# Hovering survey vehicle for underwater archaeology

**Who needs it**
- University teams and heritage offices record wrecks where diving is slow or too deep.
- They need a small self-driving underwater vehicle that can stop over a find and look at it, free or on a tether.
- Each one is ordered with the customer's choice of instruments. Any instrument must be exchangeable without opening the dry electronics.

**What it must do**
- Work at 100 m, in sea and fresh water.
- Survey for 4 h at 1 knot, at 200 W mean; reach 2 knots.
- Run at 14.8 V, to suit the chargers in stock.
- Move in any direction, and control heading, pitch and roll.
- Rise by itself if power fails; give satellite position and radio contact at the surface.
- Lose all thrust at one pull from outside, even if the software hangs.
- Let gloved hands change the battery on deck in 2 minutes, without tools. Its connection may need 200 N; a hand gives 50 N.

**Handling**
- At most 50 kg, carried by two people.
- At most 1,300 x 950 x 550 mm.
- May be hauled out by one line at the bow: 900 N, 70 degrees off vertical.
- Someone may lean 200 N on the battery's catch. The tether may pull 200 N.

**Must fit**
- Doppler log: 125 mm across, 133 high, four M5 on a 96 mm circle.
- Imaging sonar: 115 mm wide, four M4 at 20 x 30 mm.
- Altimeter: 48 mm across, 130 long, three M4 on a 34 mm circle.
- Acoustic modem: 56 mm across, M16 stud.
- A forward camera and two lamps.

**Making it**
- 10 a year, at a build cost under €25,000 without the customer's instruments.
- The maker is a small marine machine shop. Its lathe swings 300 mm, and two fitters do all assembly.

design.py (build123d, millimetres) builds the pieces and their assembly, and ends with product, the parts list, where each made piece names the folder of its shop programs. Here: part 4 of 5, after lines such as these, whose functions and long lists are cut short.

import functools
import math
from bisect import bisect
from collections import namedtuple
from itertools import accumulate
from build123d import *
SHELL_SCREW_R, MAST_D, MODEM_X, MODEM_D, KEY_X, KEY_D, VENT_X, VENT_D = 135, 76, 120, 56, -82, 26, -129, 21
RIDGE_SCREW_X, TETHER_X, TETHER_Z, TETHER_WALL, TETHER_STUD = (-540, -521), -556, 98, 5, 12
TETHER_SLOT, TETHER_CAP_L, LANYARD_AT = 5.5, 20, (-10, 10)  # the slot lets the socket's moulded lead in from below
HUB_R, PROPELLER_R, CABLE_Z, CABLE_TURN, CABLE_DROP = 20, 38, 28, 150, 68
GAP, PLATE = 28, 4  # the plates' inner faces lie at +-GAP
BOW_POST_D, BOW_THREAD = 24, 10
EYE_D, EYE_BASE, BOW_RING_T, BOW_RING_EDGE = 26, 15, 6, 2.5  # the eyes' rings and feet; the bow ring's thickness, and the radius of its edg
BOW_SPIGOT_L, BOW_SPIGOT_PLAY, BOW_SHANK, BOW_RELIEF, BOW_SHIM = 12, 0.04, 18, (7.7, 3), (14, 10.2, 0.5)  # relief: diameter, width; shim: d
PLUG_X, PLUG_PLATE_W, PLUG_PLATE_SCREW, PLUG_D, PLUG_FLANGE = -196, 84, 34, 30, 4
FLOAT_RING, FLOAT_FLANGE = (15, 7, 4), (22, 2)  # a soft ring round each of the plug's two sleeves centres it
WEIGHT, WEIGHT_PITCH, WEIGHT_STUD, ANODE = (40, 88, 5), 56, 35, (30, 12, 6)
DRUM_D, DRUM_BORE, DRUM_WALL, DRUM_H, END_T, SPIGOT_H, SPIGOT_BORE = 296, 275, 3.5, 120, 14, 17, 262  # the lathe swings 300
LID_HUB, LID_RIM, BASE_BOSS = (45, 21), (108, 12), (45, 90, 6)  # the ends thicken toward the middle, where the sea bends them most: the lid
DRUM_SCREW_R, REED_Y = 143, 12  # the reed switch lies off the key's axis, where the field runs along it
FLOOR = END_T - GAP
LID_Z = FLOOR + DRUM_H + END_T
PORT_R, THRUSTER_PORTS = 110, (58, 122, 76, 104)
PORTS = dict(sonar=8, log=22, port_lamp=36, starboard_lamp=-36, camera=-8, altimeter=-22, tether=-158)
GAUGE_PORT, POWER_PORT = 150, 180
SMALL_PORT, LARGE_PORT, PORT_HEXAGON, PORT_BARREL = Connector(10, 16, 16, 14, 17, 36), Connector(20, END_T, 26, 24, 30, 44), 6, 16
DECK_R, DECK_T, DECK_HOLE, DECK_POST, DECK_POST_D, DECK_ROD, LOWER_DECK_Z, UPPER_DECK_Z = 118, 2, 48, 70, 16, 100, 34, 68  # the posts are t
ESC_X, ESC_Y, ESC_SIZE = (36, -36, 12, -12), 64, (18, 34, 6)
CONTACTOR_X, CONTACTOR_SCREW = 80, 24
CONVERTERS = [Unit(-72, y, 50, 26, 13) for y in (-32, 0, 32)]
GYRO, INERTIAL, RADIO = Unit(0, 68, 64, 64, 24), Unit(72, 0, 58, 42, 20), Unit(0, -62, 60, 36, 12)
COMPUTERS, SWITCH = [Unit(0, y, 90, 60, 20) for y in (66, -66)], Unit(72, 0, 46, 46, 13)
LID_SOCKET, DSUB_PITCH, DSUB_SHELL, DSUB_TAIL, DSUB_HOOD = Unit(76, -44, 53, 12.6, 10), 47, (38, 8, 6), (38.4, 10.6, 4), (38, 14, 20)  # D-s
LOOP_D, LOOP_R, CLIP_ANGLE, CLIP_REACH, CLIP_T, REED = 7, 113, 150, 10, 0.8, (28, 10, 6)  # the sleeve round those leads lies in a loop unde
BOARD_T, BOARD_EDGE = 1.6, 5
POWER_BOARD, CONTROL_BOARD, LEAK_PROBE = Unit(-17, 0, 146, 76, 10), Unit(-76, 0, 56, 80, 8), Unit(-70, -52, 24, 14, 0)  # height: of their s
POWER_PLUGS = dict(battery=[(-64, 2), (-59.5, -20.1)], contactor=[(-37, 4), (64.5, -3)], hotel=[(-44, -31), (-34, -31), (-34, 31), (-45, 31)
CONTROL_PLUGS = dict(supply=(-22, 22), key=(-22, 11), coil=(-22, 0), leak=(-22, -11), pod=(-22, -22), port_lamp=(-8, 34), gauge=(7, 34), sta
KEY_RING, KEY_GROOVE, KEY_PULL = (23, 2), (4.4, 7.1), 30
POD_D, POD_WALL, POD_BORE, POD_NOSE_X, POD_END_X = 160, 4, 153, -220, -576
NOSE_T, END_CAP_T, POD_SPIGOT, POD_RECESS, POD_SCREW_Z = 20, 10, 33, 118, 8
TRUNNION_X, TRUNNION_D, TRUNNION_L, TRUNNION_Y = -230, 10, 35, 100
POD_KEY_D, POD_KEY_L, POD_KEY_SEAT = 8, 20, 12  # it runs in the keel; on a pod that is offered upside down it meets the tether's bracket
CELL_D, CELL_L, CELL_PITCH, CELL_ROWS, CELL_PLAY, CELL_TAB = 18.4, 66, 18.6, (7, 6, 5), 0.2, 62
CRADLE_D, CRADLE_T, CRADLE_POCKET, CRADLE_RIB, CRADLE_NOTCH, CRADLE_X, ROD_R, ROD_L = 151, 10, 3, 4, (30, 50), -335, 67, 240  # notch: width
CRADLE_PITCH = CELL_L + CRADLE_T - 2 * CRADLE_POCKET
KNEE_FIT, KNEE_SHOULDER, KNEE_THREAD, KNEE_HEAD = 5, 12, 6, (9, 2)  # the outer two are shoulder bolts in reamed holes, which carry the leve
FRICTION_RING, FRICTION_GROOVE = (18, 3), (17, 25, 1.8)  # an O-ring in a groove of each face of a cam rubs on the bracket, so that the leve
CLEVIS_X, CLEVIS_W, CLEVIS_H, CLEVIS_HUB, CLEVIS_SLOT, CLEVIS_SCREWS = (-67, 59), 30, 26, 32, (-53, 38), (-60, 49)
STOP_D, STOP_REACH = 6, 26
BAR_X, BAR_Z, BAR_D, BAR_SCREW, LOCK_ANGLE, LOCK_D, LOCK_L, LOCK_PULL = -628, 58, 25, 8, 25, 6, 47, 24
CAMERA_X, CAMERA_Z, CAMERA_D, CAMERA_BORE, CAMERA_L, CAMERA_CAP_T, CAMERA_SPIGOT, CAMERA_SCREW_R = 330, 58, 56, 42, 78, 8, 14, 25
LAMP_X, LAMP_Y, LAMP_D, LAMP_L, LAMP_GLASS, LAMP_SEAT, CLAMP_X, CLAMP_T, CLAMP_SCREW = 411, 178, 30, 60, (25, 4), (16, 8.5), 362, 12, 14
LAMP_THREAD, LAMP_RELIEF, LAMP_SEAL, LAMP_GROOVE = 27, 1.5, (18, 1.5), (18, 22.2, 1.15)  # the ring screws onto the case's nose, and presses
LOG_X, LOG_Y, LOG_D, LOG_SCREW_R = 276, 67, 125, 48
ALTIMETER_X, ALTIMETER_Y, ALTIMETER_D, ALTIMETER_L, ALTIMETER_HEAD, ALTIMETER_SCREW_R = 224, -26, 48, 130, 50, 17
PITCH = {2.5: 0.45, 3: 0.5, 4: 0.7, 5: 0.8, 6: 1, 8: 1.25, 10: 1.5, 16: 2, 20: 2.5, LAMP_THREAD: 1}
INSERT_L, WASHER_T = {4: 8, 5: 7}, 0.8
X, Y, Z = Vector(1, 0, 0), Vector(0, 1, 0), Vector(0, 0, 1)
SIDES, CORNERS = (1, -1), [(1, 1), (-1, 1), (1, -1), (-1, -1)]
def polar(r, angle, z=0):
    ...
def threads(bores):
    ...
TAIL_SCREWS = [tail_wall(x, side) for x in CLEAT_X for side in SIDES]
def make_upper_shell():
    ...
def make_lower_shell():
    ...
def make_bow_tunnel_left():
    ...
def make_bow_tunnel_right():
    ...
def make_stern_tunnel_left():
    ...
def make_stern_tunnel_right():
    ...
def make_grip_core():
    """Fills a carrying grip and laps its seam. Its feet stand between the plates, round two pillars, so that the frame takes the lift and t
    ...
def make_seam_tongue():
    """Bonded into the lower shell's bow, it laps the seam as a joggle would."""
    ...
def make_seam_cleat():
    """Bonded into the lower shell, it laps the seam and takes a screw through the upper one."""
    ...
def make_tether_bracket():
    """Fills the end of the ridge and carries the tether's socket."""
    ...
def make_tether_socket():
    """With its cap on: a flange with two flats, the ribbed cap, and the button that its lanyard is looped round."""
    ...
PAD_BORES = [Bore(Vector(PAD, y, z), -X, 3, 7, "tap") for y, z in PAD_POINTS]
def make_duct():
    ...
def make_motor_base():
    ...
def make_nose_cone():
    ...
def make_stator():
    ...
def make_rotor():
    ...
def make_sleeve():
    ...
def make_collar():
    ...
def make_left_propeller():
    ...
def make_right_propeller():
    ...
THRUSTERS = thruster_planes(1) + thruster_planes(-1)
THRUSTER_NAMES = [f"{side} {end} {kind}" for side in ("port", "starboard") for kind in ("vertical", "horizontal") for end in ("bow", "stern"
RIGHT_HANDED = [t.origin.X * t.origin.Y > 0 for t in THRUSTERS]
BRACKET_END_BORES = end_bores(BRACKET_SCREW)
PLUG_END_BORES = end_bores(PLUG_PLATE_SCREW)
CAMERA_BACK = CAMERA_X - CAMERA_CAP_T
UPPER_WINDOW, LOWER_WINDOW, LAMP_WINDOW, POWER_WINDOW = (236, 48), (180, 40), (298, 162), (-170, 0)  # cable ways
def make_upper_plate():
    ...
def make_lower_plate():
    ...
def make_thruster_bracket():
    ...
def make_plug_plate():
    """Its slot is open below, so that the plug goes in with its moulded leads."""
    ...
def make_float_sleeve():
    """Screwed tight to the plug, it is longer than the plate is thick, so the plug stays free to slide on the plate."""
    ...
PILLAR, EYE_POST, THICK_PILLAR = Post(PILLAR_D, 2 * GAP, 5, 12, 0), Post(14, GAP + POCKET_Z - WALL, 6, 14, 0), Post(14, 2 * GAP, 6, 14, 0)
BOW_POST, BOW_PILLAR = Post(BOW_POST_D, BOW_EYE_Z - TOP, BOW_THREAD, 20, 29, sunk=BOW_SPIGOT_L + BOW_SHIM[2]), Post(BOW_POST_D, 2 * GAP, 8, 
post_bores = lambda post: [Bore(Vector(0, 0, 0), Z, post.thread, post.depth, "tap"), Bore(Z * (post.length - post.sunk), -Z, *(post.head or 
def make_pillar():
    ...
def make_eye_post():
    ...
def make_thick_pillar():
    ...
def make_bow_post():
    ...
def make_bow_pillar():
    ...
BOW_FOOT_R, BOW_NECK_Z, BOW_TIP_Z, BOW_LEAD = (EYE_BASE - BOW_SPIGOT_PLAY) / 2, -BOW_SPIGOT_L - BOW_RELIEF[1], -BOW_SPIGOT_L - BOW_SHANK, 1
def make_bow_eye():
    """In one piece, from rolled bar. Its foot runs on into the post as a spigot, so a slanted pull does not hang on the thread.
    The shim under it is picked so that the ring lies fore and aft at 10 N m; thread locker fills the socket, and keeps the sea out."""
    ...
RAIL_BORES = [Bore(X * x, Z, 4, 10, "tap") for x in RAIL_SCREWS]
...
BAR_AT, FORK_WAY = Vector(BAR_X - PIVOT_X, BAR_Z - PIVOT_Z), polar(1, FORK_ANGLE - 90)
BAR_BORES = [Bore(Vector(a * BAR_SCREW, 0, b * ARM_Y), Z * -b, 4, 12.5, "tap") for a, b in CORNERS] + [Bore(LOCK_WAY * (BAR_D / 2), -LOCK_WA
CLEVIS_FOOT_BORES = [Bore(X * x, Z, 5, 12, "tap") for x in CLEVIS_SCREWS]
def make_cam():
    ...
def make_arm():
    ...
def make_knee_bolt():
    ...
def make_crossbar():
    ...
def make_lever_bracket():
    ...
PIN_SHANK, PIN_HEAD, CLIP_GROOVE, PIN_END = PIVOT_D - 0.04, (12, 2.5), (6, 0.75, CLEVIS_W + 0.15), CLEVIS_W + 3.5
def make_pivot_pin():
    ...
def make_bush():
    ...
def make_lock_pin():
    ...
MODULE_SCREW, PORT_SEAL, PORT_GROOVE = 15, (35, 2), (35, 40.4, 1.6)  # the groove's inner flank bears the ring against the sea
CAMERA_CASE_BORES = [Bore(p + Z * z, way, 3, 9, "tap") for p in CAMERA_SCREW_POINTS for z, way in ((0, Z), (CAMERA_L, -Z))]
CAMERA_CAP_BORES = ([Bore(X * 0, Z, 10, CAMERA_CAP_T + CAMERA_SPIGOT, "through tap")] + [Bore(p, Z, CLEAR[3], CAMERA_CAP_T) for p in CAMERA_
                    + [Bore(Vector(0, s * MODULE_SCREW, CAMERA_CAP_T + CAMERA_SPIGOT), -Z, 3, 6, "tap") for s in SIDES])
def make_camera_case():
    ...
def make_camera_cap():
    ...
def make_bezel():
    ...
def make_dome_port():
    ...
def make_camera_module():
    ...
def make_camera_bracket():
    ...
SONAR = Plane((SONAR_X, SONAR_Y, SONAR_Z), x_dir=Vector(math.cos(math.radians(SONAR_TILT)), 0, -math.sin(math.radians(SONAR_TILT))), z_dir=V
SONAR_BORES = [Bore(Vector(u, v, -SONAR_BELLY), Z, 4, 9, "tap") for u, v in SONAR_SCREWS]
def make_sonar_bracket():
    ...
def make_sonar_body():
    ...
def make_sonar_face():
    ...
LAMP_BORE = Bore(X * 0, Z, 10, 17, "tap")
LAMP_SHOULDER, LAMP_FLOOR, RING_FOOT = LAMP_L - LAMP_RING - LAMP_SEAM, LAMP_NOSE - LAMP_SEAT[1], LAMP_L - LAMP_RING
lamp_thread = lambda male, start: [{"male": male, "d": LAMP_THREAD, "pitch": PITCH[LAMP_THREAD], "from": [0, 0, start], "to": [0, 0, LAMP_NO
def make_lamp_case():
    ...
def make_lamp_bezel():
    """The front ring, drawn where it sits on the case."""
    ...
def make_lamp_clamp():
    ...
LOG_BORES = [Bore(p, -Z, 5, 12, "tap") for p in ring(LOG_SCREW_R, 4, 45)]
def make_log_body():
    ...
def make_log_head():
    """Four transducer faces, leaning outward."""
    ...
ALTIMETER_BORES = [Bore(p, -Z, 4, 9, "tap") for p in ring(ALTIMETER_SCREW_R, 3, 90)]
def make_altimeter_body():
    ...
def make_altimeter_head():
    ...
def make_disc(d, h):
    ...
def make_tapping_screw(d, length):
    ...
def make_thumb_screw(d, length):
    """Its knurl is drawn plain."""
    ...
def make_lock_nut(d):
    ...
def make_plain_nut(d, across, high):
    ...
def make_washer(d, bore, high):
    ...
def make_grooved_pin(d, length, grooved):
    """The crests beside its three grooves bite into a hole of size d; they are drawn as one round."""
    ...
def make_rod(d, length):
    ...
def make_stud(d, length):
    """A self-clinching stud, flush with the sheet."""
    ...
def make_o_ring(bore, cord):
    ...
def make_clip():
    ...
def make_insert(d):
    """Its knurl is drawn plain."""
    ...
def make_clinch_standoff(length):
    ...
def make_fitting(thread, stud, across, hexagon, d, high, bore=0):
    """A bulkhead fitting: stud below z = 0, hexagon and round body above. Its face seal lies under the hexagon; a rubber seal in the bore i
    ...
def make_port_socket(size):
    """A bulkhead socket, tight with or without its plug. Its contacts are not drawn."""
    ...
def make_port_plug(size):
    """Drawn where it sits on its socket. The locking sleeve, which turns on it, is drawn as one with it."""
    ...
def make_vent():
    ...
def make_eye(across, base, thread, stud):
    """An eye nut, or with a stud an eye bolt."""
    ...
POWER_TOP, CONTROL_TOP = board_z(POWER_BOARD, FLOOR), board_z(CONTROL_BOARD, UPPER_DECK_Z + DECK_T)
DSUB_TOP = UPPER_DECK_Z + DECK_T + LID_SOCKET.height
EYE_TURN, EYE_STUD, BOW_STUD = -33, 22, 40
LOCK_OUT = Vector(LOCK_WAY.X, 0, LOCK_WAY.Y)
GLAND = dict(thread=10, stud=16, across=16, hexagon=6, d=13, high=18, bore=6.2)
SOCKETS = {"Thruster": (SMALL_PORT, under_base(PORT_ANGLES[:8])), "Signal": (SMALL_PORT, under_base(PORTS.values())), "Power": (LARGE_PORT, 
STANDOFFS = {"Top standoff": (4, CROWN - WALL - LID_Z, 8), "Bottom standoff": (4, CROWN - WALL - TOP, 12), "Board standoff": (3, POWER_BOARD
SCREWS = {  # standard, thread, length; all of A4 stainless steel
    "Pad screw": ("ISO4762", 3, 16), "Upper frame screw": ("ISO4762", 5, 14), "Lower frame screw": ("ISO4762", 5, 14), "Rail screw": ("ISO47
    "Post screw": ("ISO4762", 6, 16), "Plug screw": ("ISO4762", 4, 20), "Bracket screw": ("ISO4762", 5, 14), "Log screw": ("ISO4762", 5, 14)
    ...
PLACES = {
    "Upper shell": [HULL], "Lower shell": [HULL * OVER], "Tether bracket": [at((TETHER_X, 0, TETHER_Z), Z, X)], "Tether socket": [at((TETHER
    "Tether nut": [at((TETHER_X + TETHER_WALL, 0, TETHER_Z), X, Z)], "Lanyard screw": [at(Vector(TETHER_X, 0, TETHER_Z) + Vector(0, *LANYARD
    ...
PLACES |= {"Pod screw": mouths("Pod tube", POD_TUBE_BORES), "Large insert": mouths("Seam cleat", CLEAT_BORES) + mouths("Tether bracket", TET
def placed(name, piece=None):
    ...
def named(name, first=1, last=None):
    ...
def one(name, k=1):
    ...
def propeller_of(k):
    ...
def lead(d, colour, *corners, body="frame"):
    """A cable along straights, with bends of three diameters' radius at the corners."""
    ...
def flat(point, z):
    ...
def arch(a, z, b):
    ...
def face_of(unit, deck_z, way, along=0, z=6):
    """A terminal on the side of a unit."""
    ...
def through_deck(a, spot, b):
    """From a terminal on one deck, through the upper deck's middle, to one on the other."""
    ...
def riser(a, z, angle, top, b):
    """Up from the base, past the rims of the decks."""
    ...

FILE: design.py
def cables():
    inner = lambda angle, aside=0: polar(PORT_R + aside, angle, SMALL_PORT.stud - GAP)
    under = lambda angle: [polar(PORT_R, angle, LOOM_Z), polar(PORT_R, angle, -GAP - SMALL_PORT.length)]
    power = lambda p, dx=0, dy=0: Vector(POWER_BOARD.x + p[0] + dx, p[1] + dy, POWER_TOP)
    control = lambda name, dy=0: Vector(CONTROL_BOARD.x + CONTROL_PLUGS[name][0], CONTROL_PLUGS[name][1] + dy, CONTROL_TOP)
    lower, upper = functools.partial(face_of, deck_z=LOWER_DECK_Z), functools.partial(face_of, deck_z=UPPER_DECK_Z)
    switch = lambda dx, dy: Vector(SWITCH.x + dx, dy, UPPER_DECK_Z + DECK_T + SWITCH.height)
    LOOM_Z, WIRE_Z, LUG_Z, out = -85, 94, 8, []
    for k, (t, angle, esc) in enumerate(zip(THRUSTERS, PORT_ANGLES, ESCS)):
        end, side, hub = math.copysign(1, t.origin.X), math.copysign(1, t.origin.Y), t.origin + t.z_dir * CABLE_Z
        if t.z_dir.Z > 0.5:
            way = Vector(end * polar(1, CABLE_TURN).X, side * polar(1, CABLE_TURN).Y)
            run = [hub + way * HUB_R, hub + way * (CABLE_DROP + 1), flat(hub + way * (CABLE_DROP + 1), LOOM_Z)]
        else:
            way = (t.x_dir - Z).normalized()
            run = [hub + way * HUB_R, hub + way * 88, (end * 130, side * 236, LOOM_Z)]
        top = esc + Z * ESC_SIZE[2]
        spot = polar(17, side * (90 - ESC_X[k % 4] * 1.4))
        out += [lead(6, "black", *run, *under(angle)), lead(4.5, "blue", *arch(inner(angle), 10, top + Y * (side * 12))),
                lead(4.5, "red", (esc.X, side * POWER_PLUGS["outlet_y"], POWER_TOP + 4), (esc.X, side * (ESC_Y - 4), POWER_TOP + 4), top + Y * (side * 6)),
                lead(1.5, "white", top + X * 6, flat(top + X * 6, 26), flat(spot, 26), flat(spot, 92), flat(control("pulses", 2.54 * (3.5 - k)), 92), control("pulses", 2.54 * (3.5 - k)))]
    for side, lamp in zip(SIDES, ("port_lamp", "starboard_lamp")):
        x, y = LAMP_WINDOW
        out += [lead(5, "black", (LAMP_X - LAMP_L + GLAND["stud"], side * LAMP_Y, 0), (x + 4, side * LAMP_Y, 0), (x - 6, side * (y - 12), -62), (262, side * 138, -66), (205, side * 112, LOOM_Z), (128, side * 96, LOOM_Z), *under(PORTS[lamp])),
                lead(2.5, "grey", *riser(inner(PORTS[lamp]), 16, PORTS[lamp] + side * 16, WIRE_Z, control(lamp))),
                lead(2.5, "grey", (LAMP_X - LAMP_L + GLAND["stud"], side * LAMP_Y, 0), (LAMP_X - LAMP_L + LAMP_FLOOR, side * LAMP_Y, 0))]
    (ux, uy), (lx, ly), sonar_plug = UPPER_WINDOW, LOWER_WINDOW, SONAR.from_local_coords((-76, 0, 0))
    out += [lead(6, "black", sonar_plug, sonar_plug - SONAR.x_dir * 25, (ux, uy, 66), (ux, uy, 8), (lx + 2, ly - 8, 8), (lx + 2, ly - 8, LOOM_Z), *under(PORTS["sonar"])),
            lead(6, "black", (LOG_X - 11, LOG_Y, -18), (lx - 2, ly + 7, -18), (lx - 2, ly + 7, LOOM_Z), *under(PORTS["log"])),
            lead(5, "black", (ALTIMETER_X - 8, ALTIMETER_Y, -14), (lx + 4, -ly + 12, -14), (lx + 4, -ly + 12, LOOM_Z + 8), (140, -42, LOOM_Z), *under(PORTS["altimeter"])),
            lead(5, "black", (CAMERA_BACK + GLAND["stud"], 0, CAMERA_Z), (282, 0, CAMERA_Z), (ux, -uy, CAMERA_Z), (ux, -uy, 5), (lx, -ly, 5), (lx, -ly, LOOM_Z), *under(PORTS["camera"])),
            lead(3, "grey", (CAMERA_BACK + GLAND["stud"], 0, CAMERA_Z), (CAMERA_X + CAMERA_SPIGOT, 0, CAMERA_Z)),
            lead(5, "yellow", (TETHER_X + TETHER_STUD, 0, TETHER_Z), (-209, 0, TETHER_Z), (-209, 0, 66), (-209, -66, 40), (-209, -66, -44), (-192, -48, LOOM_Z - 2), (-150, -45, LOOM_Z - 2), *under(PORTS["tether"])),
            lead(0.8, "grey", (TETHER_X - 0.5, LANYARD_AT[0] - 2, TETHER_Z + LANYARD_AT[1] - 2), (TETHER_X - 8, -17, TETHER_Z - 4), (TETHER_X - TETHER_CAP_L + 2.2, -14, TETHER_Z - 5), (TETHER_X - TETHER_CAP_L + 2.2, -2, TETHER_Z))]
    stud, tail = polar(PORT_R, POWER_PORT, LARGE_PORT.stud - GAP), polar(PORT_R, POWER_PORT, -GAP - LARGE_PORT.length)
    for s, colour, inlet, link in zip(SIDES, ("red", "black"), POWER_PLUGS["battery"], POWER_PLUGS["contactor"]):
        aside = Y * (4 * s)
        out += [lead(7, colour, *arch(Vector(POWER_WINDOW[0] - 2, 0, 1 - PLUG_D / 2) + aside, tail.Z - 23, tail + aside)), lead(7, colour, stud + aside, flat(stud + aside, LUG_Z), flat(power(inlet), LUG_Z)),
                lead(7, "red", flat(power(link), LUG_Z), (CONTACTOR_X - 18, link[1], LUG_Z))]
    out.append(lead(3, "white", *arch(Vector(POWER_WINDOW[0] + 3, 0, -PLUG_D / 2), tail.Z - 16, tail - X * 6)))
    for unit, plug in zip(CONVERTERS, POWER_PLUGS["hotel"]):
        inlet = lower(unit, way=-X)
        out.append(lead(2.5, "red", power(plug), flat(power(plug), 24), flat(inlet - X * 30, 24), inlet - X * 30, inlet))
    five, twelve, twenty_four = CONVERTERS
    navigation, vision = COMPUTERS
    out += [lead(2.5, "red", *riser(power(POWER_PLUGS["hotel"][3]), 20, 158, WIRE_Z, control("supply"))),
            lead(1.5, "red", *riser((CONTACTOR_X, 0, 20), 28, 188, WIRE_Z - 2, control("coil"))),
            lead(1.5, "white", *riser((LEAK_PROBE.x, LEAK_PROBE.y, FLOOR + BOARD_T), 12, 212, WIRE_Z, control("leak"))),
            lead(2.5, "white", *riser(stud - X * 7, 8, 196, WIRE_Z - 3, control("pod"))),  # three cores: the interlock loop out and back, and the pod's leak probes
            lead(2, "grey", *riser(inner(GAUGE_PORT), 10, 143, WIRE_Z - 3, control("gauge"))),
            lead(2, "grey", control("serial"), flat(control("serial"), 90), (-58, 30, 90), (-58, 50, 82), upper(navigation, way=-X, along=14, z=12)),
            lead(2, "red", *through_deck(lower(five, way=X, along=6), (-15, -15), upper(navigation, way=-Y, along=-30))),
            lead(2, "red", lower(five, way=X, along=-8), (-38, -40, 42), lower(RADIO, way=-X, along=-10)),
            lead(2, "red", *through_deck(lower(twelve, way=X, along=-5), (-19, -4), upper(vision, way=Y, along=30))),
            lead(2, "red", *through_deck(lower(twelve, way=X, along=5), (-8, 4), upper(SWITCH, way=-X))),
            lead(2, "grey", *through_deck(lower(GYRO, way=-Y), (0, 20), upper(navigation, way=-Y))),
            lead(2, "grey", *through_deck(lower(INERTIAL, way=-X), (20, 2), upper(navigation, way=-Y, along=20))),
            lead(2, "grey", *through_deck(lower(RADIO, way=Y, along=-8), (8, -7), upper(navigation, way=-Y, along=10))),
            *[lead(3, "blue", upper(unit, way=Y * -s, along=32 * s), (32, 14 * s, 76), upper(SWITCH, way=-X, along=-14 * s)) for unit, s in zip(COMPUTERS, SIDES)],
            *[lead(2.5, "blue", *riser(inner(PORTS[name], -2), 14, PORTS[name] + turn, WIRE_Z, switch(dx, dy))) for name, turn, dx, dy in (("sonar", 8, 14, 4), ("log", 10, 14, 14), ("camera", -8, 14, -14), ("tether", 14, -14, -12))],
            *[lead(2, "red", lower(twenty_four, way=X, along=-4 - 4 * k), (-10 + 8 * k, 10 - 8 * k, 42), (-10 + 8 * k, 10 - 8 * k, 29), (50, 42, 26), flat(inner(PORTS[name], 2), 26), inner(PORTS[name], 2)) for k, name in enumerate(("sonar", "log"))],
            lead(2, "red", lower(twelve, way=X), (0, -8, 42), (0, -8, 29), (50, -42, 26), flat(inner(PORTS["camera"], 2), 26), inner(PORTS["camera"], 2)),
            lead(2, "red", lower(twenty_four, way=X), (2, 16, 42), (2, 16, 27), (52, -48, 23), flat(inner(PORTS["altimeter"], 2), 23), inner(PORTS["altimeter"], 2)),
            lead(2, "grey", inner(PORTS["altimeter"], -2), flat(inner(PORTS["altimeter"], -2), 20), (50, -45, 20), (14, -14, 20), (14, -14, 76), upper(navigation, way=-Y, along=15))]
    gnss, compass, wlan, whip = STUB_LEADS
    UNDER_LID_Z, LOOP_Z, UNDER_DECK_Z = LID_Z - LID_HUB[1] - 2, WIRE_Z + 5, UPPER_DECK_Z - 9.5
    clip, along = polar(LOOP_R, CLIP_ANGLE, LID_Z - LID_RIM[1] - CLIP_T - LOOP_D / 2), polar(1, CLIP_ANGLE + 90)
    hood, gathered = Vector(LID_SOCKET.x, LID_SOCKET.y - DSUB_HOOD[1] / 2, DSUB_TOP + DSUB_HOOD[2] - 5), [clip - along * 26 - Z * 2, clip - along * 10]
    to_clip = lambda hole: [flat(hole, UNDER_LID_Z), polar(70, CLIP_ANGLE - 20, UNDER_LID_Z), *gathered]
    tail = lambda dx, z=UNDER_DECK_Z: [Vector(LID_SOCKET.x + dx, LID_SOCKET.y, UPPER_DECK_Z + DECK_T - DSUB_TAIL[2]), Vector(LID_SOCKET.x + dx, LID_SOCKET.y, z)]
    to_computer = lambda dx, spot, place: [*tail(dx), *through_deck(tail(dx)[1], spot, upper(navigation, way=-Y, along=place, z=14))[1:]]
    out += [lead(2, "black", flat(gnss, LID_Z + GNSS_Z), *to_clip(gnss)), lead(2, "grey", COMPASS_AT + Z * LID_Z, flat(COMPASS_AT, LID_Z + 80), flat(compass, LID_Z + 50), *to_clip(compass)),
            lead(2, "black", (WLAN_X + WLAN[0] / 2, 0, LID_Z + 45), flat(wlan, LID_Z + 45), *to_clip(wlan)), lead(2, "black", (WHIP_X - WHIP[0] / 2, 0, LID_Z + 45), flat(whip, LID_Z + 45), *to_clip(whip)),
            lead(2, "grey", (MODEM_X, 0, LID_Z - 16), (MODEM_X, 0, UNDER_LID_Z), (0, 60, UNDER_LID_Z), *gathered),
            lead(1.5, "white", (KEY_X, REED_Y + REED[0] / 2, LID_Z - END_T - 4), (KEY_X, REED_Y + REED[0] / 2 + 8, LID_Z - END_T - 4), (-72, 66, LID_Z - END_T - 5), *gathered),
            lead(LOOP_D, "black", gathered[1], clip + along * 20, *[polar(LOOP_R, angle, LOOP_Z) for angle in range(CLIP_ANGLE + 30, 271, 30)], (hood.X, -88, LOOP_Z), hood - Y * 10, hood),
            lead(2, "black", *tail(-14, 42), (46, -58, 42), lower(RADIO, way=X, along=4)),
            lead(2, "black", *to_computer(14, (18, -8), 36)), lead(2, "black", *to_computer(8, (16, 8), 28)),
            lead(2, "grey", *to_computer(3, (2, -18), -12)), lead(2, "grey", *to_computer(-1, (8, -18), 5)),
            lead(2, "red", *tail(-5), (-10, -26, UNDER_DECK_Z), (-30, 10, 42), lower(twelve, way=X, along=10)),
            lead(1.5, "white", *tail(-8), (-4, -20, UNDER_DECK_Z), (-4, -20, WIRE_Z), flat(control("key"), WIRE_Z), control("key"))]
    cap, cells = POD_NOSE_X - NOSE_T, CRADLE_X - CRADLE_T + CRADLE_POCKET
    last, probes = cells - CRADLE_PITCH - CELL_L, (cap - POD_SPIGOT - BOARD_T, POD_END_X + END_CAP_T + POD_SPIGOT + BOARD_T)
    pod = functools.partial(lead, body="pod")
    fuse, module = lambda y, aft=16: (cap - aft, y, FUSE_X - 2), lambda y, aft=12: (cap - aft, y, BMS_X + 7)
    return out + [pod(7, "red", (cap, 4.5, 0), (cap - 40, 4.5, 0), fuse(-14, 40), fuse(-14)), pod(7, "black", (cap, -4.5, 0), (cap - 36, -4.5, 0), module(18, 36), module(18)),
                  pod(2, "white", (cap, 0, 7), (cap - 22, 0, 7), (cap - 22, -6, BMS_X - 10), (cap - 12, -6, BMS_X - 10)),  # both cores of the interlock loop
                  pod(7, "red", fuse(14), fuse(14, 44), (CRADLE_X + 16, CELL_TAB, 0), (cells, CELL_TAB, 0)),
                  pod(7, "black", module(-18), module(-18, 44), (CRADLE_X + 16, -CELL_TAB, 0), (cells, -CELL_TAB, 0)),
                  *[pod(7, "red", (cells - CELL_L, s * CELL_TAB, 0), (cells - CRADLE_PITCH, s * CELL_TAB, 0)) for s in SIDES],
                  pod(7, "red", (last, CELL_TAB, 0), (last - 30, CELL_TAB, 0), (last - 30, -CELL_TAB, 0), (last, -CELL_TAB, 0)),
                  pod(2, "white", (cap - 12, 24, BMS_X - 6), (cap - 45, 24, BMS_X - 6), (CRADLE_X + 16, CELL_TAB, 12.5), (last + 14, CELL_TAB, 12.5), (last, CELL_TAB, 8)),
                  pod(1.5, "white", (probes[0], 0, POD_PROBE_X), (cap - 52, 0, POD_PROBE_X), (cap - 52, 0, -7), (cap, 0, -7)),
                  pod(1.5, "black", (probes[0], 6, POD_PROBE_X), (cap - 48, 6, POD_PROBE_X), module(6, 48), module(6)),
                  pod(1.5, "white", (probes[1], 0, POD_PROBE_X), (probes[1] + 14, 0, POD_PROBE_X), (last - 16, -CELL_TAB, -12.5), (CRADLE_X + 16, -CELL_TAB, -12.5), (cap - 48, -4, POD_PROBE_X), (probes[0], -4, POD_PROBE_X))]


# ---------------------------------------------------------------- order of assembly

def put(copies, way=Z, travel=60, **more):
    return {"put": copies, "from": way, "travel": travel, **more}


def driven(name, first=1, last=None, travel=None):
    """Screws, nuts and fittings, each along its own axis."""
    steps = {}
    for copy in named(name, first, last):
        way = Plane(PLACES[name][int(copy.rpartition("-")[2]) - 1]).z_dir
        steps.setdefault(tuple(round(v, 4) for v in way), []).append(copy)
    return [put(copies, way, travel or (SCREWS[name][2] + 2 if name in SCREWS else 20)) for way, copies in steps.items()]


def built(name, steps, way=Z, travel=60, **more):
    """Put together aside, then fitted."""
    return [{"group": name, "steps": steps}, put([f"@{name}"], way, travel, **more)]


def start(*copies):
    return {"put": [c for some in copies for c in some]}


def each(copies, way=Z, travel=60):
    return [put([c], way, travel) for c in copies]


def order():
    housing = [
        start(one("Base")), *[step for kind in SOCKETS for step in driven(f"{kind} socket")], *driven("Depth gauge"), *driven("Anode", 1, 1), *driven("Anode screw", 1, 1),
        put(named("Speed controller")), put(one("Leak probe")), put(one("Contactor")), *driven("Contactor screw"),
        *driven("Board standoff"), put(one("Power board")), *driven("Board screw", 1, 4), *driven("Deck rod"), put(named("Lower deck post"), Z, 100),
        *built("lower deck", [start(one("Lower deck")), put([f"{n}-1" for n in ("Converter 5 V", "Converter 12 V", "Converter 24 V", "Gyro", "Inertial unit", "Radio")]), *driven("Unit screw", 1, 12)]),
        put(named("Upper deck post")),
        *built("upper deck", [start(one("Upper deck")), put(named("Clinch standoff"), -Z, 12), put([f"{n}-1" for n in ("Control computer", "Vision computer", "Ethernet switch", "Lid socket")]), *driven("Unit screw", 13),
                              put(one("Control board")), *driven("Board screw", 5)]),
        *driven("Deck nut"), *each(named("Drum seal", 1, 2), Z, 120), put(one("Drum"), Z, 130), *driven("Base screw"),
        put(one("Lid plug"), Z, 20), *driven("Thumb screw"),  # the finished lid is held above the drum meanwhile, on its service loop
        *built("lid", [start(one("Lid")), *each(named("Drum seal", 3), -Z, 30),
                       *built("mast", [start(one("Mast")), put(one("Mast stub"), -Z, 20), put(one("Whip antenna") + one("WLAN antenna") + one("Compass"), Z, 200), put(one("Satellite antenna")),
                                       {"put": one("Potting"), "in_place": "poured"}, put(one("Mast cap")), *each(named("Stub seal"), -Z, 15)]),
                       *driven("Washer"), *driven("Mast screw"), *driven("Modem"), *driven("Vent plug", 1, 1), put(one("Key holder"), Z, 20), *driven("Holder screw"),
                       put(one("Reed switch"), -Z, 30), *driven("Harness clip", travel=30), *driven("Harness screw")]),
        *driven("Lid screw"), *driven("Top standoff"), put(one("Crown foam"), Z, 210)]
    thrusters = [step for k in range(1, 9) for step in built(f"thruster {k}", [
        start(*(one(n, k) for n in ("Duct", "Motor base", "Nose cone", "Stator", "Rotor", "Collar")), named("Sleeve", 2 * k - 1, 2 * k), [propeller_of(k)]),
        put(one("Thruster bracket", k), THRUSTERS[k - 1].x_dir, 20), *driven("Pad screw", 4 * k - 3, 4 * k)], Z, 120)]
    lamps = [step for k in (1, 2) for step in built(f"lamp {k}", [
        start(one("Lamp case", k)), *driven("Penetrator", 1 + k, 1 + k), *[put(one(name, k), X, 20) for name in ("Lamp LED", "Lamp seal", "Lamp glass", "Lamp bezel")], put(one("Lamp clamp", k), X, 70),
        *driven("Small insert", 3 * k - 2, 3 * k), *driven("Clamp screw", k, k)])]
    camera = [start(one("Camera cap")), *driven("Penetrator", 1, 1), put(one("Camera module"), X), *driven("Module screw"), *each(named("Camera seal"), X, 80), put(one("Camera case"), X, 80),
              put(one("Camera bracket"), -X, 30), *driven("Camera screw"), put(one("Port seal"), X, 20), put(one("Dome port"), X, 20), put(one("Bezel"), X, 20), *driven("Bezel screw")]
    pod = [start(one("Nose cap")), *driven("Trunnion"), *driven("Pod key"), *driven("Relief valve"), *driven("Vent plug", 2), *driven("Battery socket", travel=25), *driven("Socket screw"), *driven("Anode", 2), *driven("Anode screw", 2),
           put(one("Protection board") + one("Main fuse") + one("Leak probe", 2), -X), *driven("Pack screw"),
           *driven("Tie rod"), put(named("Rod nut", 1, 3), -X, 180), put(one("Cradle"), -X, 180), *each(named("Cell block", 1, 2), -X, 170), put(one("Cradle", 2), -X, 110), *each(named("Cell block", 3), -X, 100),
           put(one("Cradle", 3), -X, 40), *driven("Rod nut", 4), *each(named("Pod seal", 1, 2), -X, 260), put(one("Pod tube"), -X, 280),
           *built("end cap", [start(one("End cap")), *each(named("Pod seal", 3), X, 30), put(one("Leak probe", 3), X, 20), put(one("Handle"), -X, 20), *driven("Handle screw", travel=50)], -X, 40), *driven("Pod screw")]
    tunnels = lambda k: [f"{end} tunnel {hand}-{k}" for end in ("Bow", "Stern") for hand in ("left", "right")]
    tether = len(PORTS)  # its plug is the last of the signal plugs
    fork_out = Vector(-FORK_WAY.X, 0, -FORK_WAY.Y)
    return [
        start(one("Lower plate")), put(named("Weight stud"), Z, 40), *built("housing", housing), *driven("Mount screw"), put(named("Pillar")), put(named("Rail", 1, 2)), *driven("Rail screw", 1, 6),
        *built("plug", [start(one("Plug plate")), put(one("Battery plug"), -X, 40), *driven("Float ring"), put(named("Float sleeve"), X, 20), *driven("Plug screw")]), *thrusters, *driven("Lower frame screw"),
        put(named("Eye post") + named("Thick pillar") + one("Bow pillar")), *driven("Post screw", 1, 4), *driven("Bow screw"), *driven("Bow stud"),
        put(one("Log body") + one("Log head"), -Z, 40), *driven("Log screw"), put(one("Altimeter body") + one("Altimeter head"), -Z, 40), *driven("Altimeter screw"), *lamps, *driven("Clamp foot screw"),
        *built("sonar", [start(one("Sonar body"), one("Sonar face")), put(one("Sonar bracket"), -SONAR.z_dir, 20), *driven("Sonar screw")]), *driven("Foot screw", 1, 2), put(named("Foot nut", 1, 2), Z, 8),
        *each(named("Trim weight"), -Z, 35), *driven("Weight washer"), *driven("Weight nut"), put(named("Side foam") + named("Tail foam"), Z, 170), put(named("Grip core")),
        put(one("Belly foam left") + one("Belly foam right"), -Z),
        *built("upper frame", [start(one("Upper plate")), put(named("Rail", 3), -Z), *driven("Rail screw", 7),
                               *[step for k in (1, 2) for step in built(f"lever bracket {k}", [start(one("Lever bracket", k)), put(one("Stop pin", k), Y, 32)])], *driven("Bracket screw"),
                               *built("camera", camera), *driven("Foot screw", 3), *driven("Foot nut", 3)], Z, 330),
        *driven("Upper frame screw"), *driven("Post screw", 5), *driven("Bow post"), *driven("Eye shim"), *driven("Bow eye", travel=2 - BOW_TIP_Z),
        put(one("Lower foam"), Z, 300), put(one("Upper foam"), Z, 260), {"put": named("Strap"), "in_place": "threaded"},
        put(named("Wing foam"), Z, 120), *built("pod", pod, -X, 300),
        *[step for k in (1, 2) for step in built(f"cam {k}", [start(one("Cam", k)), put(one("Bush", k), Y, 15), put(one("Friction ring", 2 * k - 1), Y, 10), put(one("Friction ring", 2 * k), -Y, 10)], fork_out, 90)],
        put(one("Pivot pin"), Y, 36), put(one("Pivot pin", 2), -Y, 36), put(named("Clip"), Z, 15), *driven("Eye stud"),
        *driven("Thruster plug"), *driven("Power plug"), *driven("Signal plug", 1, tether - 1),  # each unit comes with its lead and plug, so the housing stays shut
        *built("upper shell", [start(one("Upper shell")), put(tunnels(1), -Z), *built("tether", [start(one("Tether bracket")), *driven("Large insert", 5), *driven("Tether socket"), *driven("Tether nut", travel=40), *driven("Lanyard screw")], -X, 70), *driven("Ridge screw")], Z, 340),
        *driven("Top screw"), *driven("Signal plug", tether), *driven("Bottom standoff"),
        *built("lower shell", [start(one("Lower shell")), put(tunnels(2)), put(one("Seam tongue")), *[put([c], -out, 12) for c, (_, out) in zip(named("Seam cleat"), TAIL_SCREWS)], *driven("Large insert", 1, 4)], -Z, 180), *driven("Bottom screw"),
        *driven("Tail screw"), *driven("Eye nut"), put(named("Arm")), *driven("Knee bolt"), *driven("Knee screw"), *driven("Knee nut", travel=6),
        put(one("Crossbar"), LOCK_OUT, 30), *driven("Bar screw"), *driven("Lock pin", travel=LOCK_L + 3),
        *built("key", [start(one("Key")), put(one("Key magnet"), -Z, 10), *driven("Key eye"), put(one("Key ring"), -Z, 10)], Z, KEY_PULL)]


if __name__ == "__main__":
    assembly = Compound(children=[
        *placed("Upper shell", make_upper_shell()),  # Upper shell
        *placed("Lower shell", make_lower_shell()),  # Lower shell
        *placed("Bow tunnel left", make_bow_tunnel_left()),  # Bow tunnel left
        *placed("Bow tunnel right", make_bow_tunnel_right()),  # Bow tunnel right
        *placed("Stern tunnel left", make_stern_tunnel_left()),  # Stern tunnel left
        *placed("Stern tunnel right", make_stern_tunnel_right()),  # Stern tunnel right
        *placed("Seam cleat", make_seam_cleat()),  # Seam cleat
        *placed("Seam tongue", make_seam_tongue()),  # Seam tongue
        *placed("Grip core", make_grip_core()),  # Grip core
        *placed("Large insert", make_insert(5)),  # Large insert
        *placed("Small insert", make_insert(4)),  # Small insert
        *placed("Tether bracket", make_tether_bracket()),  # Tether bracket
        *placed("Tether socket", make_tether_socket()),  # Tether socket
        *placed("Tether nut", make_plain_nut(10, 16, 5)),  # Tether nut
        *placed("Lanyard screw", make_tapping_screw(2.9, 9.5)),  # Lanyard screw
        *placed("Eye nut", make_eye(EYE_D, EYE_BASE, 6, 0)),  # Eye nut
        *placed("Eye stud", make_rod(6, EYE_STUD)),  # Eye stud
        *placed("Eye post", make_eye_post()),  # Eye post
        *placed("Thick pillar", make_thick_pillar()),  # Thick pillar
        *placed("Bow stud", make_rod(BOW_THREAD, BOW_STUD)),  # Bow stud
        *placed("Bow pillar", make_bow_pillar()),  # Bow pillar
        *placed("Bow post", make_bow_post()),  # Bow post
        *placed("Bow eye", make_bow_eye()),  # Bow eye

        *placed("Eye shim", make_washer(*BOW_SHIM)),  # Eye shim
        *placed("Duct", make_duct()),  # Duct
        *placed("Motor base", make_motor_base()),  # Motor base
        *placed("Nose cone", make_nose_cone()),  # Nose cone
        *placed("Stator", make_stator()),  # Stator
        *placed("Rotor", make_rotor()),  # Rotor
        *placed("Sleeve", make_sleeve()),  # Sleeve
        *placed("Collar", make_collar()),  # Collar
        *placed("Right propeller", make_right_propeller()),  # Right propeller
        *placed("Left propeller", make_left_propeller()),  # Left propeller
        *placed("Thruster bracket", make_thruster_bracket()),  # Thruster bracket
        *placed("Upper plate", make_upper_plate()),  # Upper plate
        *placed("Lower plate", make_lower_plate()),  # Lower plate
        *placed("Pillar", make_pillar()),  # Pillar
        *placed("Rail", make_rail()),  # Rail
        *placed("Plug plate", make_plug_plate()),  # Plug plate
        *placed("Battery plug", make_plug()),  # Battery plug
        *placed("Float sleeve", make_float_sleeve()),  # Float sleeve
        *placed("Float ring", make_washer(*FLOAT_RING)),  # Float ring
        *placed("Washer", make_washer(9, 4.3, WASHER_T)),  # Washer
        *placed("Lower foam", make_lower_foam()),  # Lower foam
        *placed("Upper foam", make_upper_foam()),  # Upper foam
        *placed("Side foam", make_side_foam()),  # Side foam
        *placed("Tail foam", make_tail_foam()),  # Tail foam
        *placed("Wing foam", make_wing_foam()),  # Wing foam
        *placed("Crown foam", make_crown_foam()),  # Crown foam
        *placed("Belly foam left", make_belly_foam_left()),  # Belly foam left
        *placed("Belly foam right", make_belly_foam_right()),  # Belly foam right
        *placed("Trim weight", make_trim_weight()),  # Trim weight
        *placed("Weight stud", make_stud(5, WEIGHT_STUD)),  # Weight stud
        *placed("Weight washer", make_washer(10, 5.3, 1)),  # Weight washer
        *placed("Weight nut", make_lock_nut(5)),  # Weight nut
        *placed("Anode", make_anode()),  # Anode
        *placed("Strap", make_strap()),  # Strap
        *placed("Base", make_base()),  # Base
        *placed("Drum", make_drum()),  # Drum
        *placed("Lid", make_lid()),  # Lid
        *placed("Drum seal", make_o_ring(*ring_size(DRUM_END))),  # Drum seal
        *placed("Penetrator", make_fitting(**GLAND)),  # Penetrator
        *placed("Thruster socket", make_port_socket(SMALL_PORT)),  # Thruster socket
        *placed("Thruster plug", make_port_plug(SMALL_PORT)),  # Thruster plug
        *placed("Signal socket", make_port_socket(SMALL_PORT)),  # Signal socket
        *placed("Signal plug", make_port_plug(SMALL_PORT)),  # Signal plug
        *placed("Power socket", make_port_socket(LARGE_PORT)),  # Power socket
        *placed("Power plug", make_port_plug(LARGE_PORT)),  # Power plug
        *placed("Depth gauge", make_fitting(10, GLAND["stud"], 16, 6, 14, 9)),  # Depth gauge
        *placed("Speed controller", make_block(*ESC_SIZE)),  # Speed controller
        *placed("Contactor", make_footed(36, 36, 34, CONTACTOR_SCREW, 4)),  # Contactor
        *placed("Power board", make_power_board()),  # Power board
        *placed("Control board", make_control_board()),  # Control board
        *placed("Leak probe", make_leak_probe()),  # Leak probe
        *placed("Clinch standoff", make_clinch_standoff(DECK_T + CONTROL_BOARD.height)),  # Clinch standoff
        *placed("Deck rod", make_rod(4, DECK_ROD)),  # Deck rod
        *placed("Deck nut", make_lock_nut(4)),  # Deck nut
        *placed("Lower deck post", make_lower_deck_post()),  # Lower deck post
        *placed("Upper deck post", make_upper_deck_post()),  # Upper deck post
        *placed("Lower deck", make_lower_deck()),  # Lower deck
        *placed("Upper deck", make_upper_deck()),  # Upper deck
        *placed("Converter 5 V", make_unit(CONVERTERS[0], 4)),  # Converter 5 V
        *placed("Converter 12 V", make_unit(CONVERTERS[1], 4)),  # Converter 12 V
        *placed("Converter 24 V", make_unit(CONVERTERS[2], 4)),  # Converter 24 V
        *placed("Gyro", make_unit(GYRO)),  # Gyro
        *placed("Inertial unit", make_unit(INERTIAL)),  # Inertial unit
        *placed("Radio", make_unit(RADIO)),  # Radio
        *placed("Control computer", make_unit(COMPUTERS[0], 9)),  # Control computer
        *placed("Vision computer", make_unit(COMPUTERS[1], 9)),  # Vision computer
        *placed("Ethernet switch", make_unit(SWITCH)),  # Ethernet switch
        *placed("Lid socket", make_lid_socket()),  # Lid socket
        *placed("Lid plug", make_lid_plug()),  # Lid plug
        *placed("Thumb screw", make_thumb_screw(3, 6)),  # Thumb screw
        *placed("Harness clip", make_harness_clip()),  # Harness clip
        *placed("Mast", make_mast()),  # Mast
        *placed("Mast cap", make_mast_cap()),  # Mast cap
        *placed("Mast stub", make_mast_stub()),  # Mast stub
        *placed("Stub seal", make_o_ring(*ring_size(MAST_STUB))),  # Stub seal
        *placed("Potting", make_potting()),  # Potting
        *placed("Satellite antenna", make_block(*GNSS)),  # Satellite antenna
        *placed("Whip antenna", make_disc(*WHIP)),  # Whip antenna
        *placed("WLAN antenna", make_disc(*WLAN)),  # WLAN antenna
        *placed("Compass", make_block(*COMPASS)),  # Compass
        *placed("Modem", make_fitting(16, 16, 0, 0, MODEM_D, 69)),  # Modem
        *placed("Vent plug", make_vent()),  # Vent plug
        *placed("Reed switch", make_block(*REED)),  # Reed switch
        *placed("Key", make_key()),  # Key
        *placed("Key magnet", make_washer(*MAGNET)),  # Key magnet
        *placed("Key eye", make_eye(20, 9, 4, KEY_STUD)),  # Key eye
        *placed("Key ring", make_o_ring(*KEY_RING)),  # Key ring
        *placed("Key holder", make_key_holder()),  # Key holder
        *placed("Nose cap", make_nose_cap()),  # Nose cap
        *placed("Pod tube", make_pod_tube()),  # Pod tube
        *placed("End cap", make_end_cap()),  # End cap
        *placed("Pod seal", make_o_ring(*ring_size(NOSE_CAP))),  # Pod seal
        *placed("Trunnion", make_grooved_pin(TRUNNION_D, TRUNNION_L, TRUNNION_L / 2)),  # Trunnion
        *placed("Pod key", make_grooved_pin(POD_KEY_D, POD_KEY_L, POD_KEY_L / 2)),  # Pod key
        *placed("Relief valve", make_relief_valve()),  # Relief valve
        *placed("Battery socket", make_socket()),  # Battery socket
        *placed("Protection board", make_footed(30, 54, 12, BMS_SCREW, 3)),  # Protection board
        *placed("Main fuse", make_footed(20, 38, 16, FUSE_SCREW, 3)),  # Main fuse
        *placed("Tie rod", make_rod(5, ROD_L)),  # Tie rod
        *placed("Rod nut", make_lock_nut(5)),  # Rod nut
        *placed("Cradle", make_cradle()),  # Cradle
        *placed("Cell block", make_cell_block()),  # Cell block
        *placed("Handle", make_handle()),  # Handle
        *placed("Lever bracket", make_lever_bracket()),  # Lever bracket
        *placed("Stop pin", make_grooved_pin(STOP_D, CLEVIS_W, CLEVIS_W)),  # Stop pin
        *placed("Pivot pin", make_pivot_pin()),  # Pivot pin
        *placed("Clip", make_clip()),  # Clip
        *placed("Cam", make_cam()),  # Cam
        *placed("Bush", make_bush()),  # Bush
        *placed("Friction ring", make_o_ring(*FRICTION_RING)),  # Friction ring
        *placed("Arm", make_arm()),  # Arm
        *placed("Crossbar", make_crossbar()),  # Crossbar
        *placed("Knee bolt", make_knee_bolt()),  # Knee bolt
        *placed("Knee nut", make_plain_nut(4, 7, 3.2)),  # Knee nut
        *placed("Lock pin", make_lock_pin()),  # Lock pin
        *placed("Camera case", make_camera_case()),  # Camera case
        *placed("Camera cap", make_camera_cap()),  # Camera cap
        *placed("Camera seal", make_o_ring(*ring_size(CAMERA_CAP))),  # Camera seal
        *placed("Port seal", make_o_ring(*PORT_SEAL)),  # Port seal
        *placed("Dome port", make_dome_port()),  # Dome port
        *placed("Bezel", make_bezel()),  # Bezel
        *placed("Camera module", make_camera_module()),  # Camera module
        *placed("Camera bracket", make_camera_bracket()),  # Camera bracket
        *placed("Foot nut", make_lock_nut(4)),  # Foot nut
        *placed("Sonar body", make_sonar_body()),  # Sonar body
        *placed("Sonar face", make_sonar_face()),  # Sonar face
        *placed("Sonar bracket", make_sonar_bracket()),  # Sonar bracket
        *placed("Lamp case", make_lamp_case()),  # Lamp case
        *placed("Lamp glass", make_disc(*LAMP_GLASS)),  # Lamp glass
        *placed("Lamp seal", make_o_ring(*LAMP_SEAL)),  # Lamp seal
        *placed("Lamp bezel", make_lamp_bezel()),  # Lamp bezel
        *placed("Lamp LED", make_disc(LAMP_SEAT[0] - 0.2, 7)),  # Lamp LED
        *placed("Lamp clamp", make_lamp_clamp()),  # Lamp clamp
        *placed("Log body", make_log_body()),  # Log body
        *placed("Log head", make_log_head()),  # Log head
        *placed("Altimeter body", make_altimeter_body()),  # Altimeter body
        *placed("Altimeter head", make_altimeter_head()),  # Altimeter head
        *placed("Pad screw"),  # Pad screw
        *placed("Upper frame screw"),  # Upper frame screw
        *placed("Lower frame screw"),  # Lower frame screw
        *placed("Rail screw"),  # Rail screw
        *placed("Mount screw"),  # Mount screw
        *placed("Post screw"),  # Post screw
        *placed("Bow screw"),  # Bow screw
        *placed("Plug screw"),  # Plug screw
        *placed("Bracket screw"),  # Bracket screw
        *placed("Log screw"),  # Log screw
        *placed("Clamp screw"),  # Clamp screw
        *placed("Clamp foot screw"),  # Clamp foot screw
        *placed("Sonar screw"),  # Sonar screw
        *placed("Foot screw"),  # Foot screw
        *placed("Camera screw"),  # Camera screw
        *placed("Bezel screw"),  # Bezel screw
        *placed("Module screw"),  # Module screw
        *placed("Base screw"),  # Base screw
        *placed("Lid screw"),  # Lid screw
        *placed("Mast screw"),  # Mast screw
        *placed("Contactor screw"),  # Contactor screw
        *placed("Board screw"),  # Board screw
        *placed("Unit screw"),  # Unit screw
        *placed("Pack screw"),  # Pack screw
        *placed("Pod screw"),  # Pod screw
        *placed("Handle screw"),  # Handle screw
        *placed("Knee screw"),  # Knee screw
        *placed("Bar screw"),  # Bar screw
        *placed("Top screw"),  # Top screw
        *placed("Bottom screw"),  # Bottom screw
        *placed("Tail screw"),  # Tail screw
        *placed("Socket screw"),  # Socket screw
        *placed("Altimeter screw"),  # Altimeter screw
        *placed("Anode screw"),  # Anode screw
        *placed("Ridge screw"),  # Ridge screw
        *placed("Holder screw"),  # Holder screw
        *placed("Harness screw"),  # Harness screw
        *placed("Top standoff"),  # Top standoff
        *placed("Bottom standoff"),  # Bottom standoff
        *placed("Board standoff"),  # Board standoff
    ])

    BRIGHT, BLACK, STEEL, WHITE, RED = "aluminium", "#1c1c1e anodised aluminium", "stainless steel", "#f2f2f0 plastic", "#b23038 plastic"
    AL, A4, T200 = "aluminium 6061-T6", "stainless steel 316", "T200 thruster, flooded brushless motor 16 V 24 A 390 W"
    male = lambda d, length: [{"male": True, "d": d, "pitch": PITCH[d], "from": [0, 0, 0], "to": [0, 0, -length]}]
    female = lambda d, top, length: [{"male": False, "d": d, "pitch": PITCH[d], "from": [0, 0, top], "to": [0, 0, top - length]}]

    def made(material, finish, **pieces):
        """Pieces by their folder, each with its tapped holes."""
        return {folder.replace("_", " ").capitalize(): {"folder": folder, "material": material, "finish": finish, **({"threads": tapped} if tapped else {})} for folder, tapped in pieces.items()}

    def bought(what, finish, material, grams, tapped=None):
        return {"bought": what, "finish": finish, "material": material, "grams": grams, **({"threads": tapped} if tapped else {})}

    def connector(kind, poles, socket_grams, plug_grams):
        size = SOCKETS[kind][0]
        barrel = {"d": size.barrel, "pitch": 1, "from": [0, 0, PORT_HEXAGON + 1], "to": [0, 0, PORT_BARREL]}
        return {f"{kind} socket": bought(f"keyed wet-mate bulkhead socket M{size.thread} with face seal, {poles}", STEEL, A4, socket_grams, male(size.thread, size.stud) + [{"male": True, **barrel}]),
                f"{kind} plug": bought(f"keyed wet-mate plug with locking sleeve, moulded onto its cable, {poles}", "black plastic", "acetal (POM)", plug_grams, [{"male": False, **barrel}])}

    module = lambda what, grams, unit, finish=BLACK: bought(what, finish, AL, grams, threads(unit_bores(unit)))
    o_ring = lambda bore, cord: {"bought": f"ORING {bore}x{cord}", "material": "rubber NBR"}
    thruster_parts = lambda k: [f"Rotor-{k}", f"Collar-{k}", propeller_of(k)]
    every = lambda *names: [copy for name in names for copy in named(name)]
    pairs = lambda firsts, seconds, how: [[a, b, how] for a, b in zip(firsts, seconds * (len(firsts) // len(seconds)))]
    turn = lambda degrees, kind, signs: {name: degrees * sign * (1 if right else -1) for name, right, sign in zip(THRUSTER_NAMES, RIGHT_HANDED, signs) if kind in name}

    product = {
        "name": "Zeno AUV",
        "yearly": 10,
        "pieces": {
            **made("ASA", WHITE, upper_shell=None, lower_shell=None),
            **made("PA12", WHITE, bow_tunnel_left=None, bow_tunnel_right=None, stern_tunnel_left=None, stern_tunnel_right=None, seam_cleat=None, seam_tongue=None, grip_core=None, tether_bracket=None),
            **made("PA12", RED, mast=None, mast_cap=None),
            **made("PA12", "black plastic", lamp_clamp=None),
            **made("foam", "#e6ebe8 plastic", lower_foam=None, upper_foam=None, side_foam=None, tail_foam=None, wing_foam=None, crown_foam=None,
                   belly_foam_left=None, belly_foam_right=None),  # rigid PVC foam of 130 kg/m3, which bears 30 bar; the trim counts on that weight
            **made("acetal (POM)", "black plastic", rail=threads(RAIL_BORES), cradle=None, bush=None, key_holder=None),
            **made(AL, BRIGHT, upper_plate=None, lower_plate=None, thruster_bracket=threads(BRACKET_END_BORES), plug_plate=threads(PLUG_END_BORES), pillar=threads(post_bores(PILLAR)),
                   eye_post=threads(post_bores(EYE_POST)), thick_pillar=threads(post_bores(THICK_PILLAR)), bow_pillar=threads(post_bores(BOW_PILLAR)), lower_deck_post=None, upper_deck_post=None,
                   base=threads(BASE_OUTER_BORES + BASE_INNER_BORES), drum=threads(DRUM_BORES), lid=threads([*LID_BORES, LID_CLIP_BORE]),
                   lamp_case=threads([LAMP_BORE]) + lamp_thread(True, LAMP_SHOULDER + LAMP_RELIEF), lamp_bezel=lamp_thread(False, RING_FOOT),
                   camera_case=threads(CAMERA_CASE_BORES), camera_cap=threads(CAMERA_CAP_BORES), bezel=None, cam=None, mast_stub=None),
            **made(AL, BLACK, bow_post=threads(post_bores(BOW_POST)), nose_cap=threads(NOSE_AXIAL_BORES + NOSE_RADIAL_BORES), pod_tube=None, end_cap=threads(END_CAP_BORES), handle=None,
                   lever_bracket=threads(CLEVIS_FOOT_BORES), crossbar=threads(BAR_BORES)),
            **made("aluminium 5052-H32", BRIGHT, lower_deck=None, upper_deck=None, camera_bracket=None, sonar_bracket=None),
            **made(A4, STEEL, arm=None, pivot_pin=None, float_sleeve=None, key=threads([KEY_BORE]), bow_eye=[{**male(BOW_THREAD, -BOW_TIP_Z)[0], "from": Z * BOW_NECK_Z}]),
            **made("FR4", "green plastic", power_board=None, control_board=None, leak_probe=None),
            "Duct": bought(T200, "black plastic", "PC", 115, threads(PAD_BORES)), "Motor base": bought(T200, "black plastic", "PC", 35), "Nose cone": bought(T200, "black plastic", "PC", 15),
            "Stator": bought(T200, "#2f5f3f plastic", "copper", 62), "Rotor": bought(T200, STEEL, A4, 95), "Sleeve": bought(T200, "white plastic", "acetal (POM)", 1), "Collar": bought(T200, STEEL, A4, 4),
            "Right propeller": bought(T200, "#1050a8 plastic", "PC", 20), "Left propeller": bought(T200, "#1050a8 plastic", "PC", 20),
            "Speed controller": bought("brushless speed controller 7-26 V 30 A, bidirectional", "#20508c plastic", "FR4", 16),
            "Contactor": bought("sealed DC contactor 100 A, breaks 400 A at 24 V, coil 10-17 V 2 W", "black plastic", "PBT-GF30", 120),
            "Reed switch": bought("reed switch in a flat case, 0.5 A", "black plastic", "ABS", 3),
            "Converter 5 V": module("DC-DC converter 9-18 V to 5 V 6 A", 45, CONVERTERS[0], BRIGHT), "Converter 12 V": module("DC-DC converter 9-18 V to 12 V 3 A", 45, CONVERTERS[1], BRIGHT),
            "Converter 24 V": module("DC-DC converter 9-18 V to 24 V 2 A", 45, CONVERTERS[2], BRIGHT),
            "Gyro": module("single-axis fibre-optic gyro 5 V 2 W", 120, GYRO, BRIGHT), "Inertial unit": module("MEMS inertial unit 5 V 0.6 W", 55, INERTIAL, "#e07818 paint"),
            "Radio": module("UHF radio modem 868 MHz 5 V 1 W", 40, RADIO), "Ethernet switch": module("Ethernet switch, 8 ports, 12 V 2 W", 35, SWITCH),
            "Control computer": module("cased single-board computer with satellite receiver and wireless LAN, 5 V 8 W", 160, COMPUTERS[0]),
            "Vision computer": module("cased vision computer 12 V 12 W", 180, COMPUTERS[1]),
            "Satellite antenna": bought("active GNSS patch antenna 25 x 25", "#c8b48c plastic", "glass", 18), "Whip antenna": bought("UHF rod antenna 868 MHz, for potting", "black plastic", "ABS", 16),
            "WLAN antenna": bought("dual-band wireless LAN rod antenna 2.4 and 5 GHz, for potting", "black plastic", "ABS", 9),
            "Lid socket": bought("D-sub 13W3 panel socket with tapped feet, 3 coaxial contacts to 6 GHz and 10 of 5 A", STEEL, "PBT-GF30", 20, threads(DSUB_BORES)),
            "Lid plug": bought("D-sub 13W3 plug in a side-entry hood, 3 coaxial contacts to 6 GHz and 10 of 5 A", "black plastic", "ABS", 25),
            "Thumb screw": bought("knurled thumb screw M3 x 6, A4", STEEL, A4, 3, male(3, 6)), "Harness clip": bought("P-clip for a 7 mm cable", "black plastic", "PA6", 0.5),
            "Compass": bought("three-axis magnetometer module 5 V 0.1 W, with serial lead", "#20508c plastic", "FR4", 5),
            "Potting": bought("polyurethane potting resin", "black plastic", "resin", 129),
            "Modem": bought("acoustic modem 12 V 2 W, M16 bulkhead stud with face seal", "#3c3c3e plastic", "rubber CR", 330, male(16, 16)),
            "Depth gauge": bought("pressure sensor 30 bar 5 V, M10 with face seal", RED, AL, 14, male(10, GLAND["stud"])),
            "Penetrator": bought("cable penetrator M10 with face seal and compression seal", RED, AL, 9, male(10, GLAND["stud"])),
            **connector("Thruster", "3 poles of 30 A", 18, 14), **connector("Signal", "8 poles of 5 A", 18, 14), **connector("Power", "2 poles of 100 A and 3 of signal", 90, 70),
            "Relief valve": bought("pressure relief valve M16 with face seal, opens at 0.35 bar, tight to 30 bar from outside", RED, AL, 22, male(RELIEF_THREAD, RELIEF_STUD)),
            "Vent plug": bought("vacuum test plug M8 with face seal", STEEL, A4, 40, male(VENT_THREAD, VENT_STUD)),
            "Tether socket": bought("wet-mate panel socket M10, 8 poles, moulded onto its cable, with cap and lanyard", STEEL, A4, 40, male(10, TETHER_STUD)),
            "Battery socket": bought("blind-mate wet flange socket with guide lugs, face seal and locating peg, polarised, 2 poles of 100 A and 3 of signal", "black plastic", "brass C360", 155),
            "Battery plug": bought("blind-mate wet flange plug with two guide pins, moulded onto its cable, polarised, 2 poles of 100 A and 3 of signal", "black plastic", "brass C360", 155, threads(PLUG_BORES)),
            "Float ring": bought("silicone washer 7 x 15 x 4, 30 Shore A", "black rubber", "silicone", 0.6),
            "Cell block": bought("Li-ion block 1S18P of 18650 cells, 3.7 V 63 Ah, wrapped in fish paper", "#4a8f5c plastic", "steel DC01", 880),
            "Protection board": bought("4S lithium protection and balancing module 100 A, set to trip at 95 A after 2 s, with thermistor, soft start and an interlock input for a dry contact", "#20508c plastic", "FR4", 45),
            "Main fuse": bought("bolt-down fuse 100 A 32 V in its holder", "black plastic", "PA6", 30),
            "Camera module": bought("HD network camera module with lens, 12 V 2 W", "black plastic", "ABS", 45), "Dome port": bought("glass dome port 44 mm", "clear", "glass", 28),
            "Lamp LED": bought("LED module 10 W with driver and thermal cut-back, 10-18 V, on an aluminium core", "#f4e7a0 plastic", AL, 5), "Lamp glass": bought("glass window 25 x 4", "clear", "glass", 5),
            "Sonar body": bought("forward-looking imaging sonar 24 V 15 W", "#a81c24 paint", AL, 700, threads(SONAR_BORES)), "Sonar face": bought("forward-looking imaging sonar 24 V 15 W", "#222224 plastic", "rubber CR", 280),
            "Log body": bought("Doppler velocity log 1 MHz 24 V 2 W", STEEL, "titanium grade 2", 1600, threads(LOG_BORES)), "Log head": bought("Doppler velocity log 1 MHz 24 V 2 W", "black plastic", "acetal (POM)", 350),
            "Altimeter body": bought("echo-sounding altimeter 500 kHz 24 V 2 W", "#77797c anodised aluminium", AL, 250, threads(ALTIMETER_BORES)),
            "Altimeter head": bought("echo-sounding altimeter 500 kHz 24 V 2 W", "black plastic", "acetal (POM)", 130),
            "Eye nut": bought("eye nut M6, A4", STEEL, A4, 16, female(6, EYE_BASE / 2, EYE_BASE / 2)), "Key eye": bought(f"eye bolt M4 x {KEY_STUD}, A4", STEEL, A4, 6, male(4, KEY_STUD)),
            "Eye shim": bought(f"shim washer {BOW_THREAD} x {BOW_SHIM[0]}, A4, from a set of 0.1 to 0.8 thick", STEEL, A4, 0.3),
            "Trim weight": bought("lead trim plate 88 x 40 x 5, coated", "#77797c paint", "lead", 196), "Anode": bought("zinc disc anode 30 mm", "zinc steel", "zinc", 44),
            "Lock pin": bought("ball lock pin 6 x 40 with ring, A4", STEEL, A4, 24), "Strap": {**bought("cable tie from the reel, 5 x 760", "black plastic", "PA6", 6), "flexible": True},
            "Trunnion": bought(f"half-length grooved pin ISO 8745 {TRUNNION_D} x {TRUNNION_L}, A4", STEEL, A4, 22), "Stop pin": bought(f"grooved pin ISO 8740 {STOP_D} x {CLEVIS_W}, A4", STEEL, A4, 7),
            "Knee bolt": bought(f"low-head shoulder screw {KNEE_FIT} x {KNEE_SHOULDER}, M4, A4", STEEL, A4, 3.4, [{**male(4, KNEE_SHOULDER + KNEE_THREAD)[0], "from": [0, 0, -KNEE_SHOULDER]}]),
            "Pod key": bought(f"half-length grooved pin ISO 8745 {POD_KEY_D} x {POD_KEY_L}, A4", STEEL, A4, 8),
            "Key magnet": bought("neodymium ring magnet 20 x 6 x 3, epoxy-coated", "black paint", "sintered steel", 6.5),
            **{name: bought(f"hexagon standoff M{d} x {length:g}, male and female, A4", STEEL, A4, round(d * d * length / 44), male(d, stud) + female(d, length, 2.25 * d)) for name, (d, length, stud) in STANDOFFS.items()},
            **{name: {"bought": f"{kind} M{d}x{length}", "material": A4} for name, (kind, d, length) in SCREWS.items()},
            **{name: {"bought": size, "material": A4} for name, size in {
                "Eye stud": f"ROD M6x{EYE_STUD}", "Tie rod": f"ROD M5x{ROD_L}", "Rod nut": "ISO7040 M5", "Large insert": f"INSERT M5x{INSERT_L[5]}", "Small insert": f"INSERT M4x{INSERT_L[4]}",
                "Weight stud": f"STUD M5x{WEIGHT_STUD}", "Weight washer": "ISO7089 M5", "Lanyard screw": "TAPPING 2.9x9.5",
                "Weight nut": "ISO7040 M5", "Tether nut": "ISO4035 M10", "Knee nut": "ISO4032 M4", "Foot nut": "ISO10511 M4", "Deck nut": "ISO10511 M4", "Washer": "ISO7089 M4",
                "Bow stud": f"ROD M{BOW_THREAD}x{BOW_STUD}", "Deck rod": f"ROD M4x{DECK_ROD}", "Clip": f"DIN6799 {CLIP_GROOVE[0]}", "Clinch standoff": f"STANDOFF M3x{DECK_T + CONTROL_BOARD.height}"}.items()},
            "Drum seal": o_ring(*ring_size(DRUM_END)), "Pod seal": o_ring(*ring_size(NOSE_CAP)), "Camera seal": o_ring(*ring_size(CAMERA_CAP)), "Stub seal": o_ring(*ring_size(MAST_STUB)),
            "Port seal": o_ring(*PORT_SEAL), "Friction ring": o_ring(*FRICTION_RING), "Key ring": o_ring(*KEY_RING), "Lamp seal": o_ring(*LAMP_SEAL)},
        "bodies": {
            "frame": ["Lower plate-1"], **{f"{name} rotor": thruster_parts(k) for k, name in enumerate(THRUSTER_NAMES, 1)},
            "lever": every("Cam", "Bush", "Friction ring", "Arm", "Crossbar", "Knee screw", "Knee bolt", "Knee nut", "Bar screw"), "lock pin": ["Lock pin-1"], "key": every("Key", "Key magnet", "Key eye", "Key ring"),
            "pod": every("Nose cap", "Pod tube", "End cap", "Pod seal", "Pod screw", "Trunnion", "Battery socket", "Protection board", "Main fuse", "Pack screw", "Tie rod", "Rod nut", "Cradle", "Cell block", "Handle",
                         "Handle screw", "Pod key", "Relief valve", "Socket screw") + ["Vent plug-2", "Leak probe-2", "Leak probe-3", "Anode-2", "Anode screw-2"]},
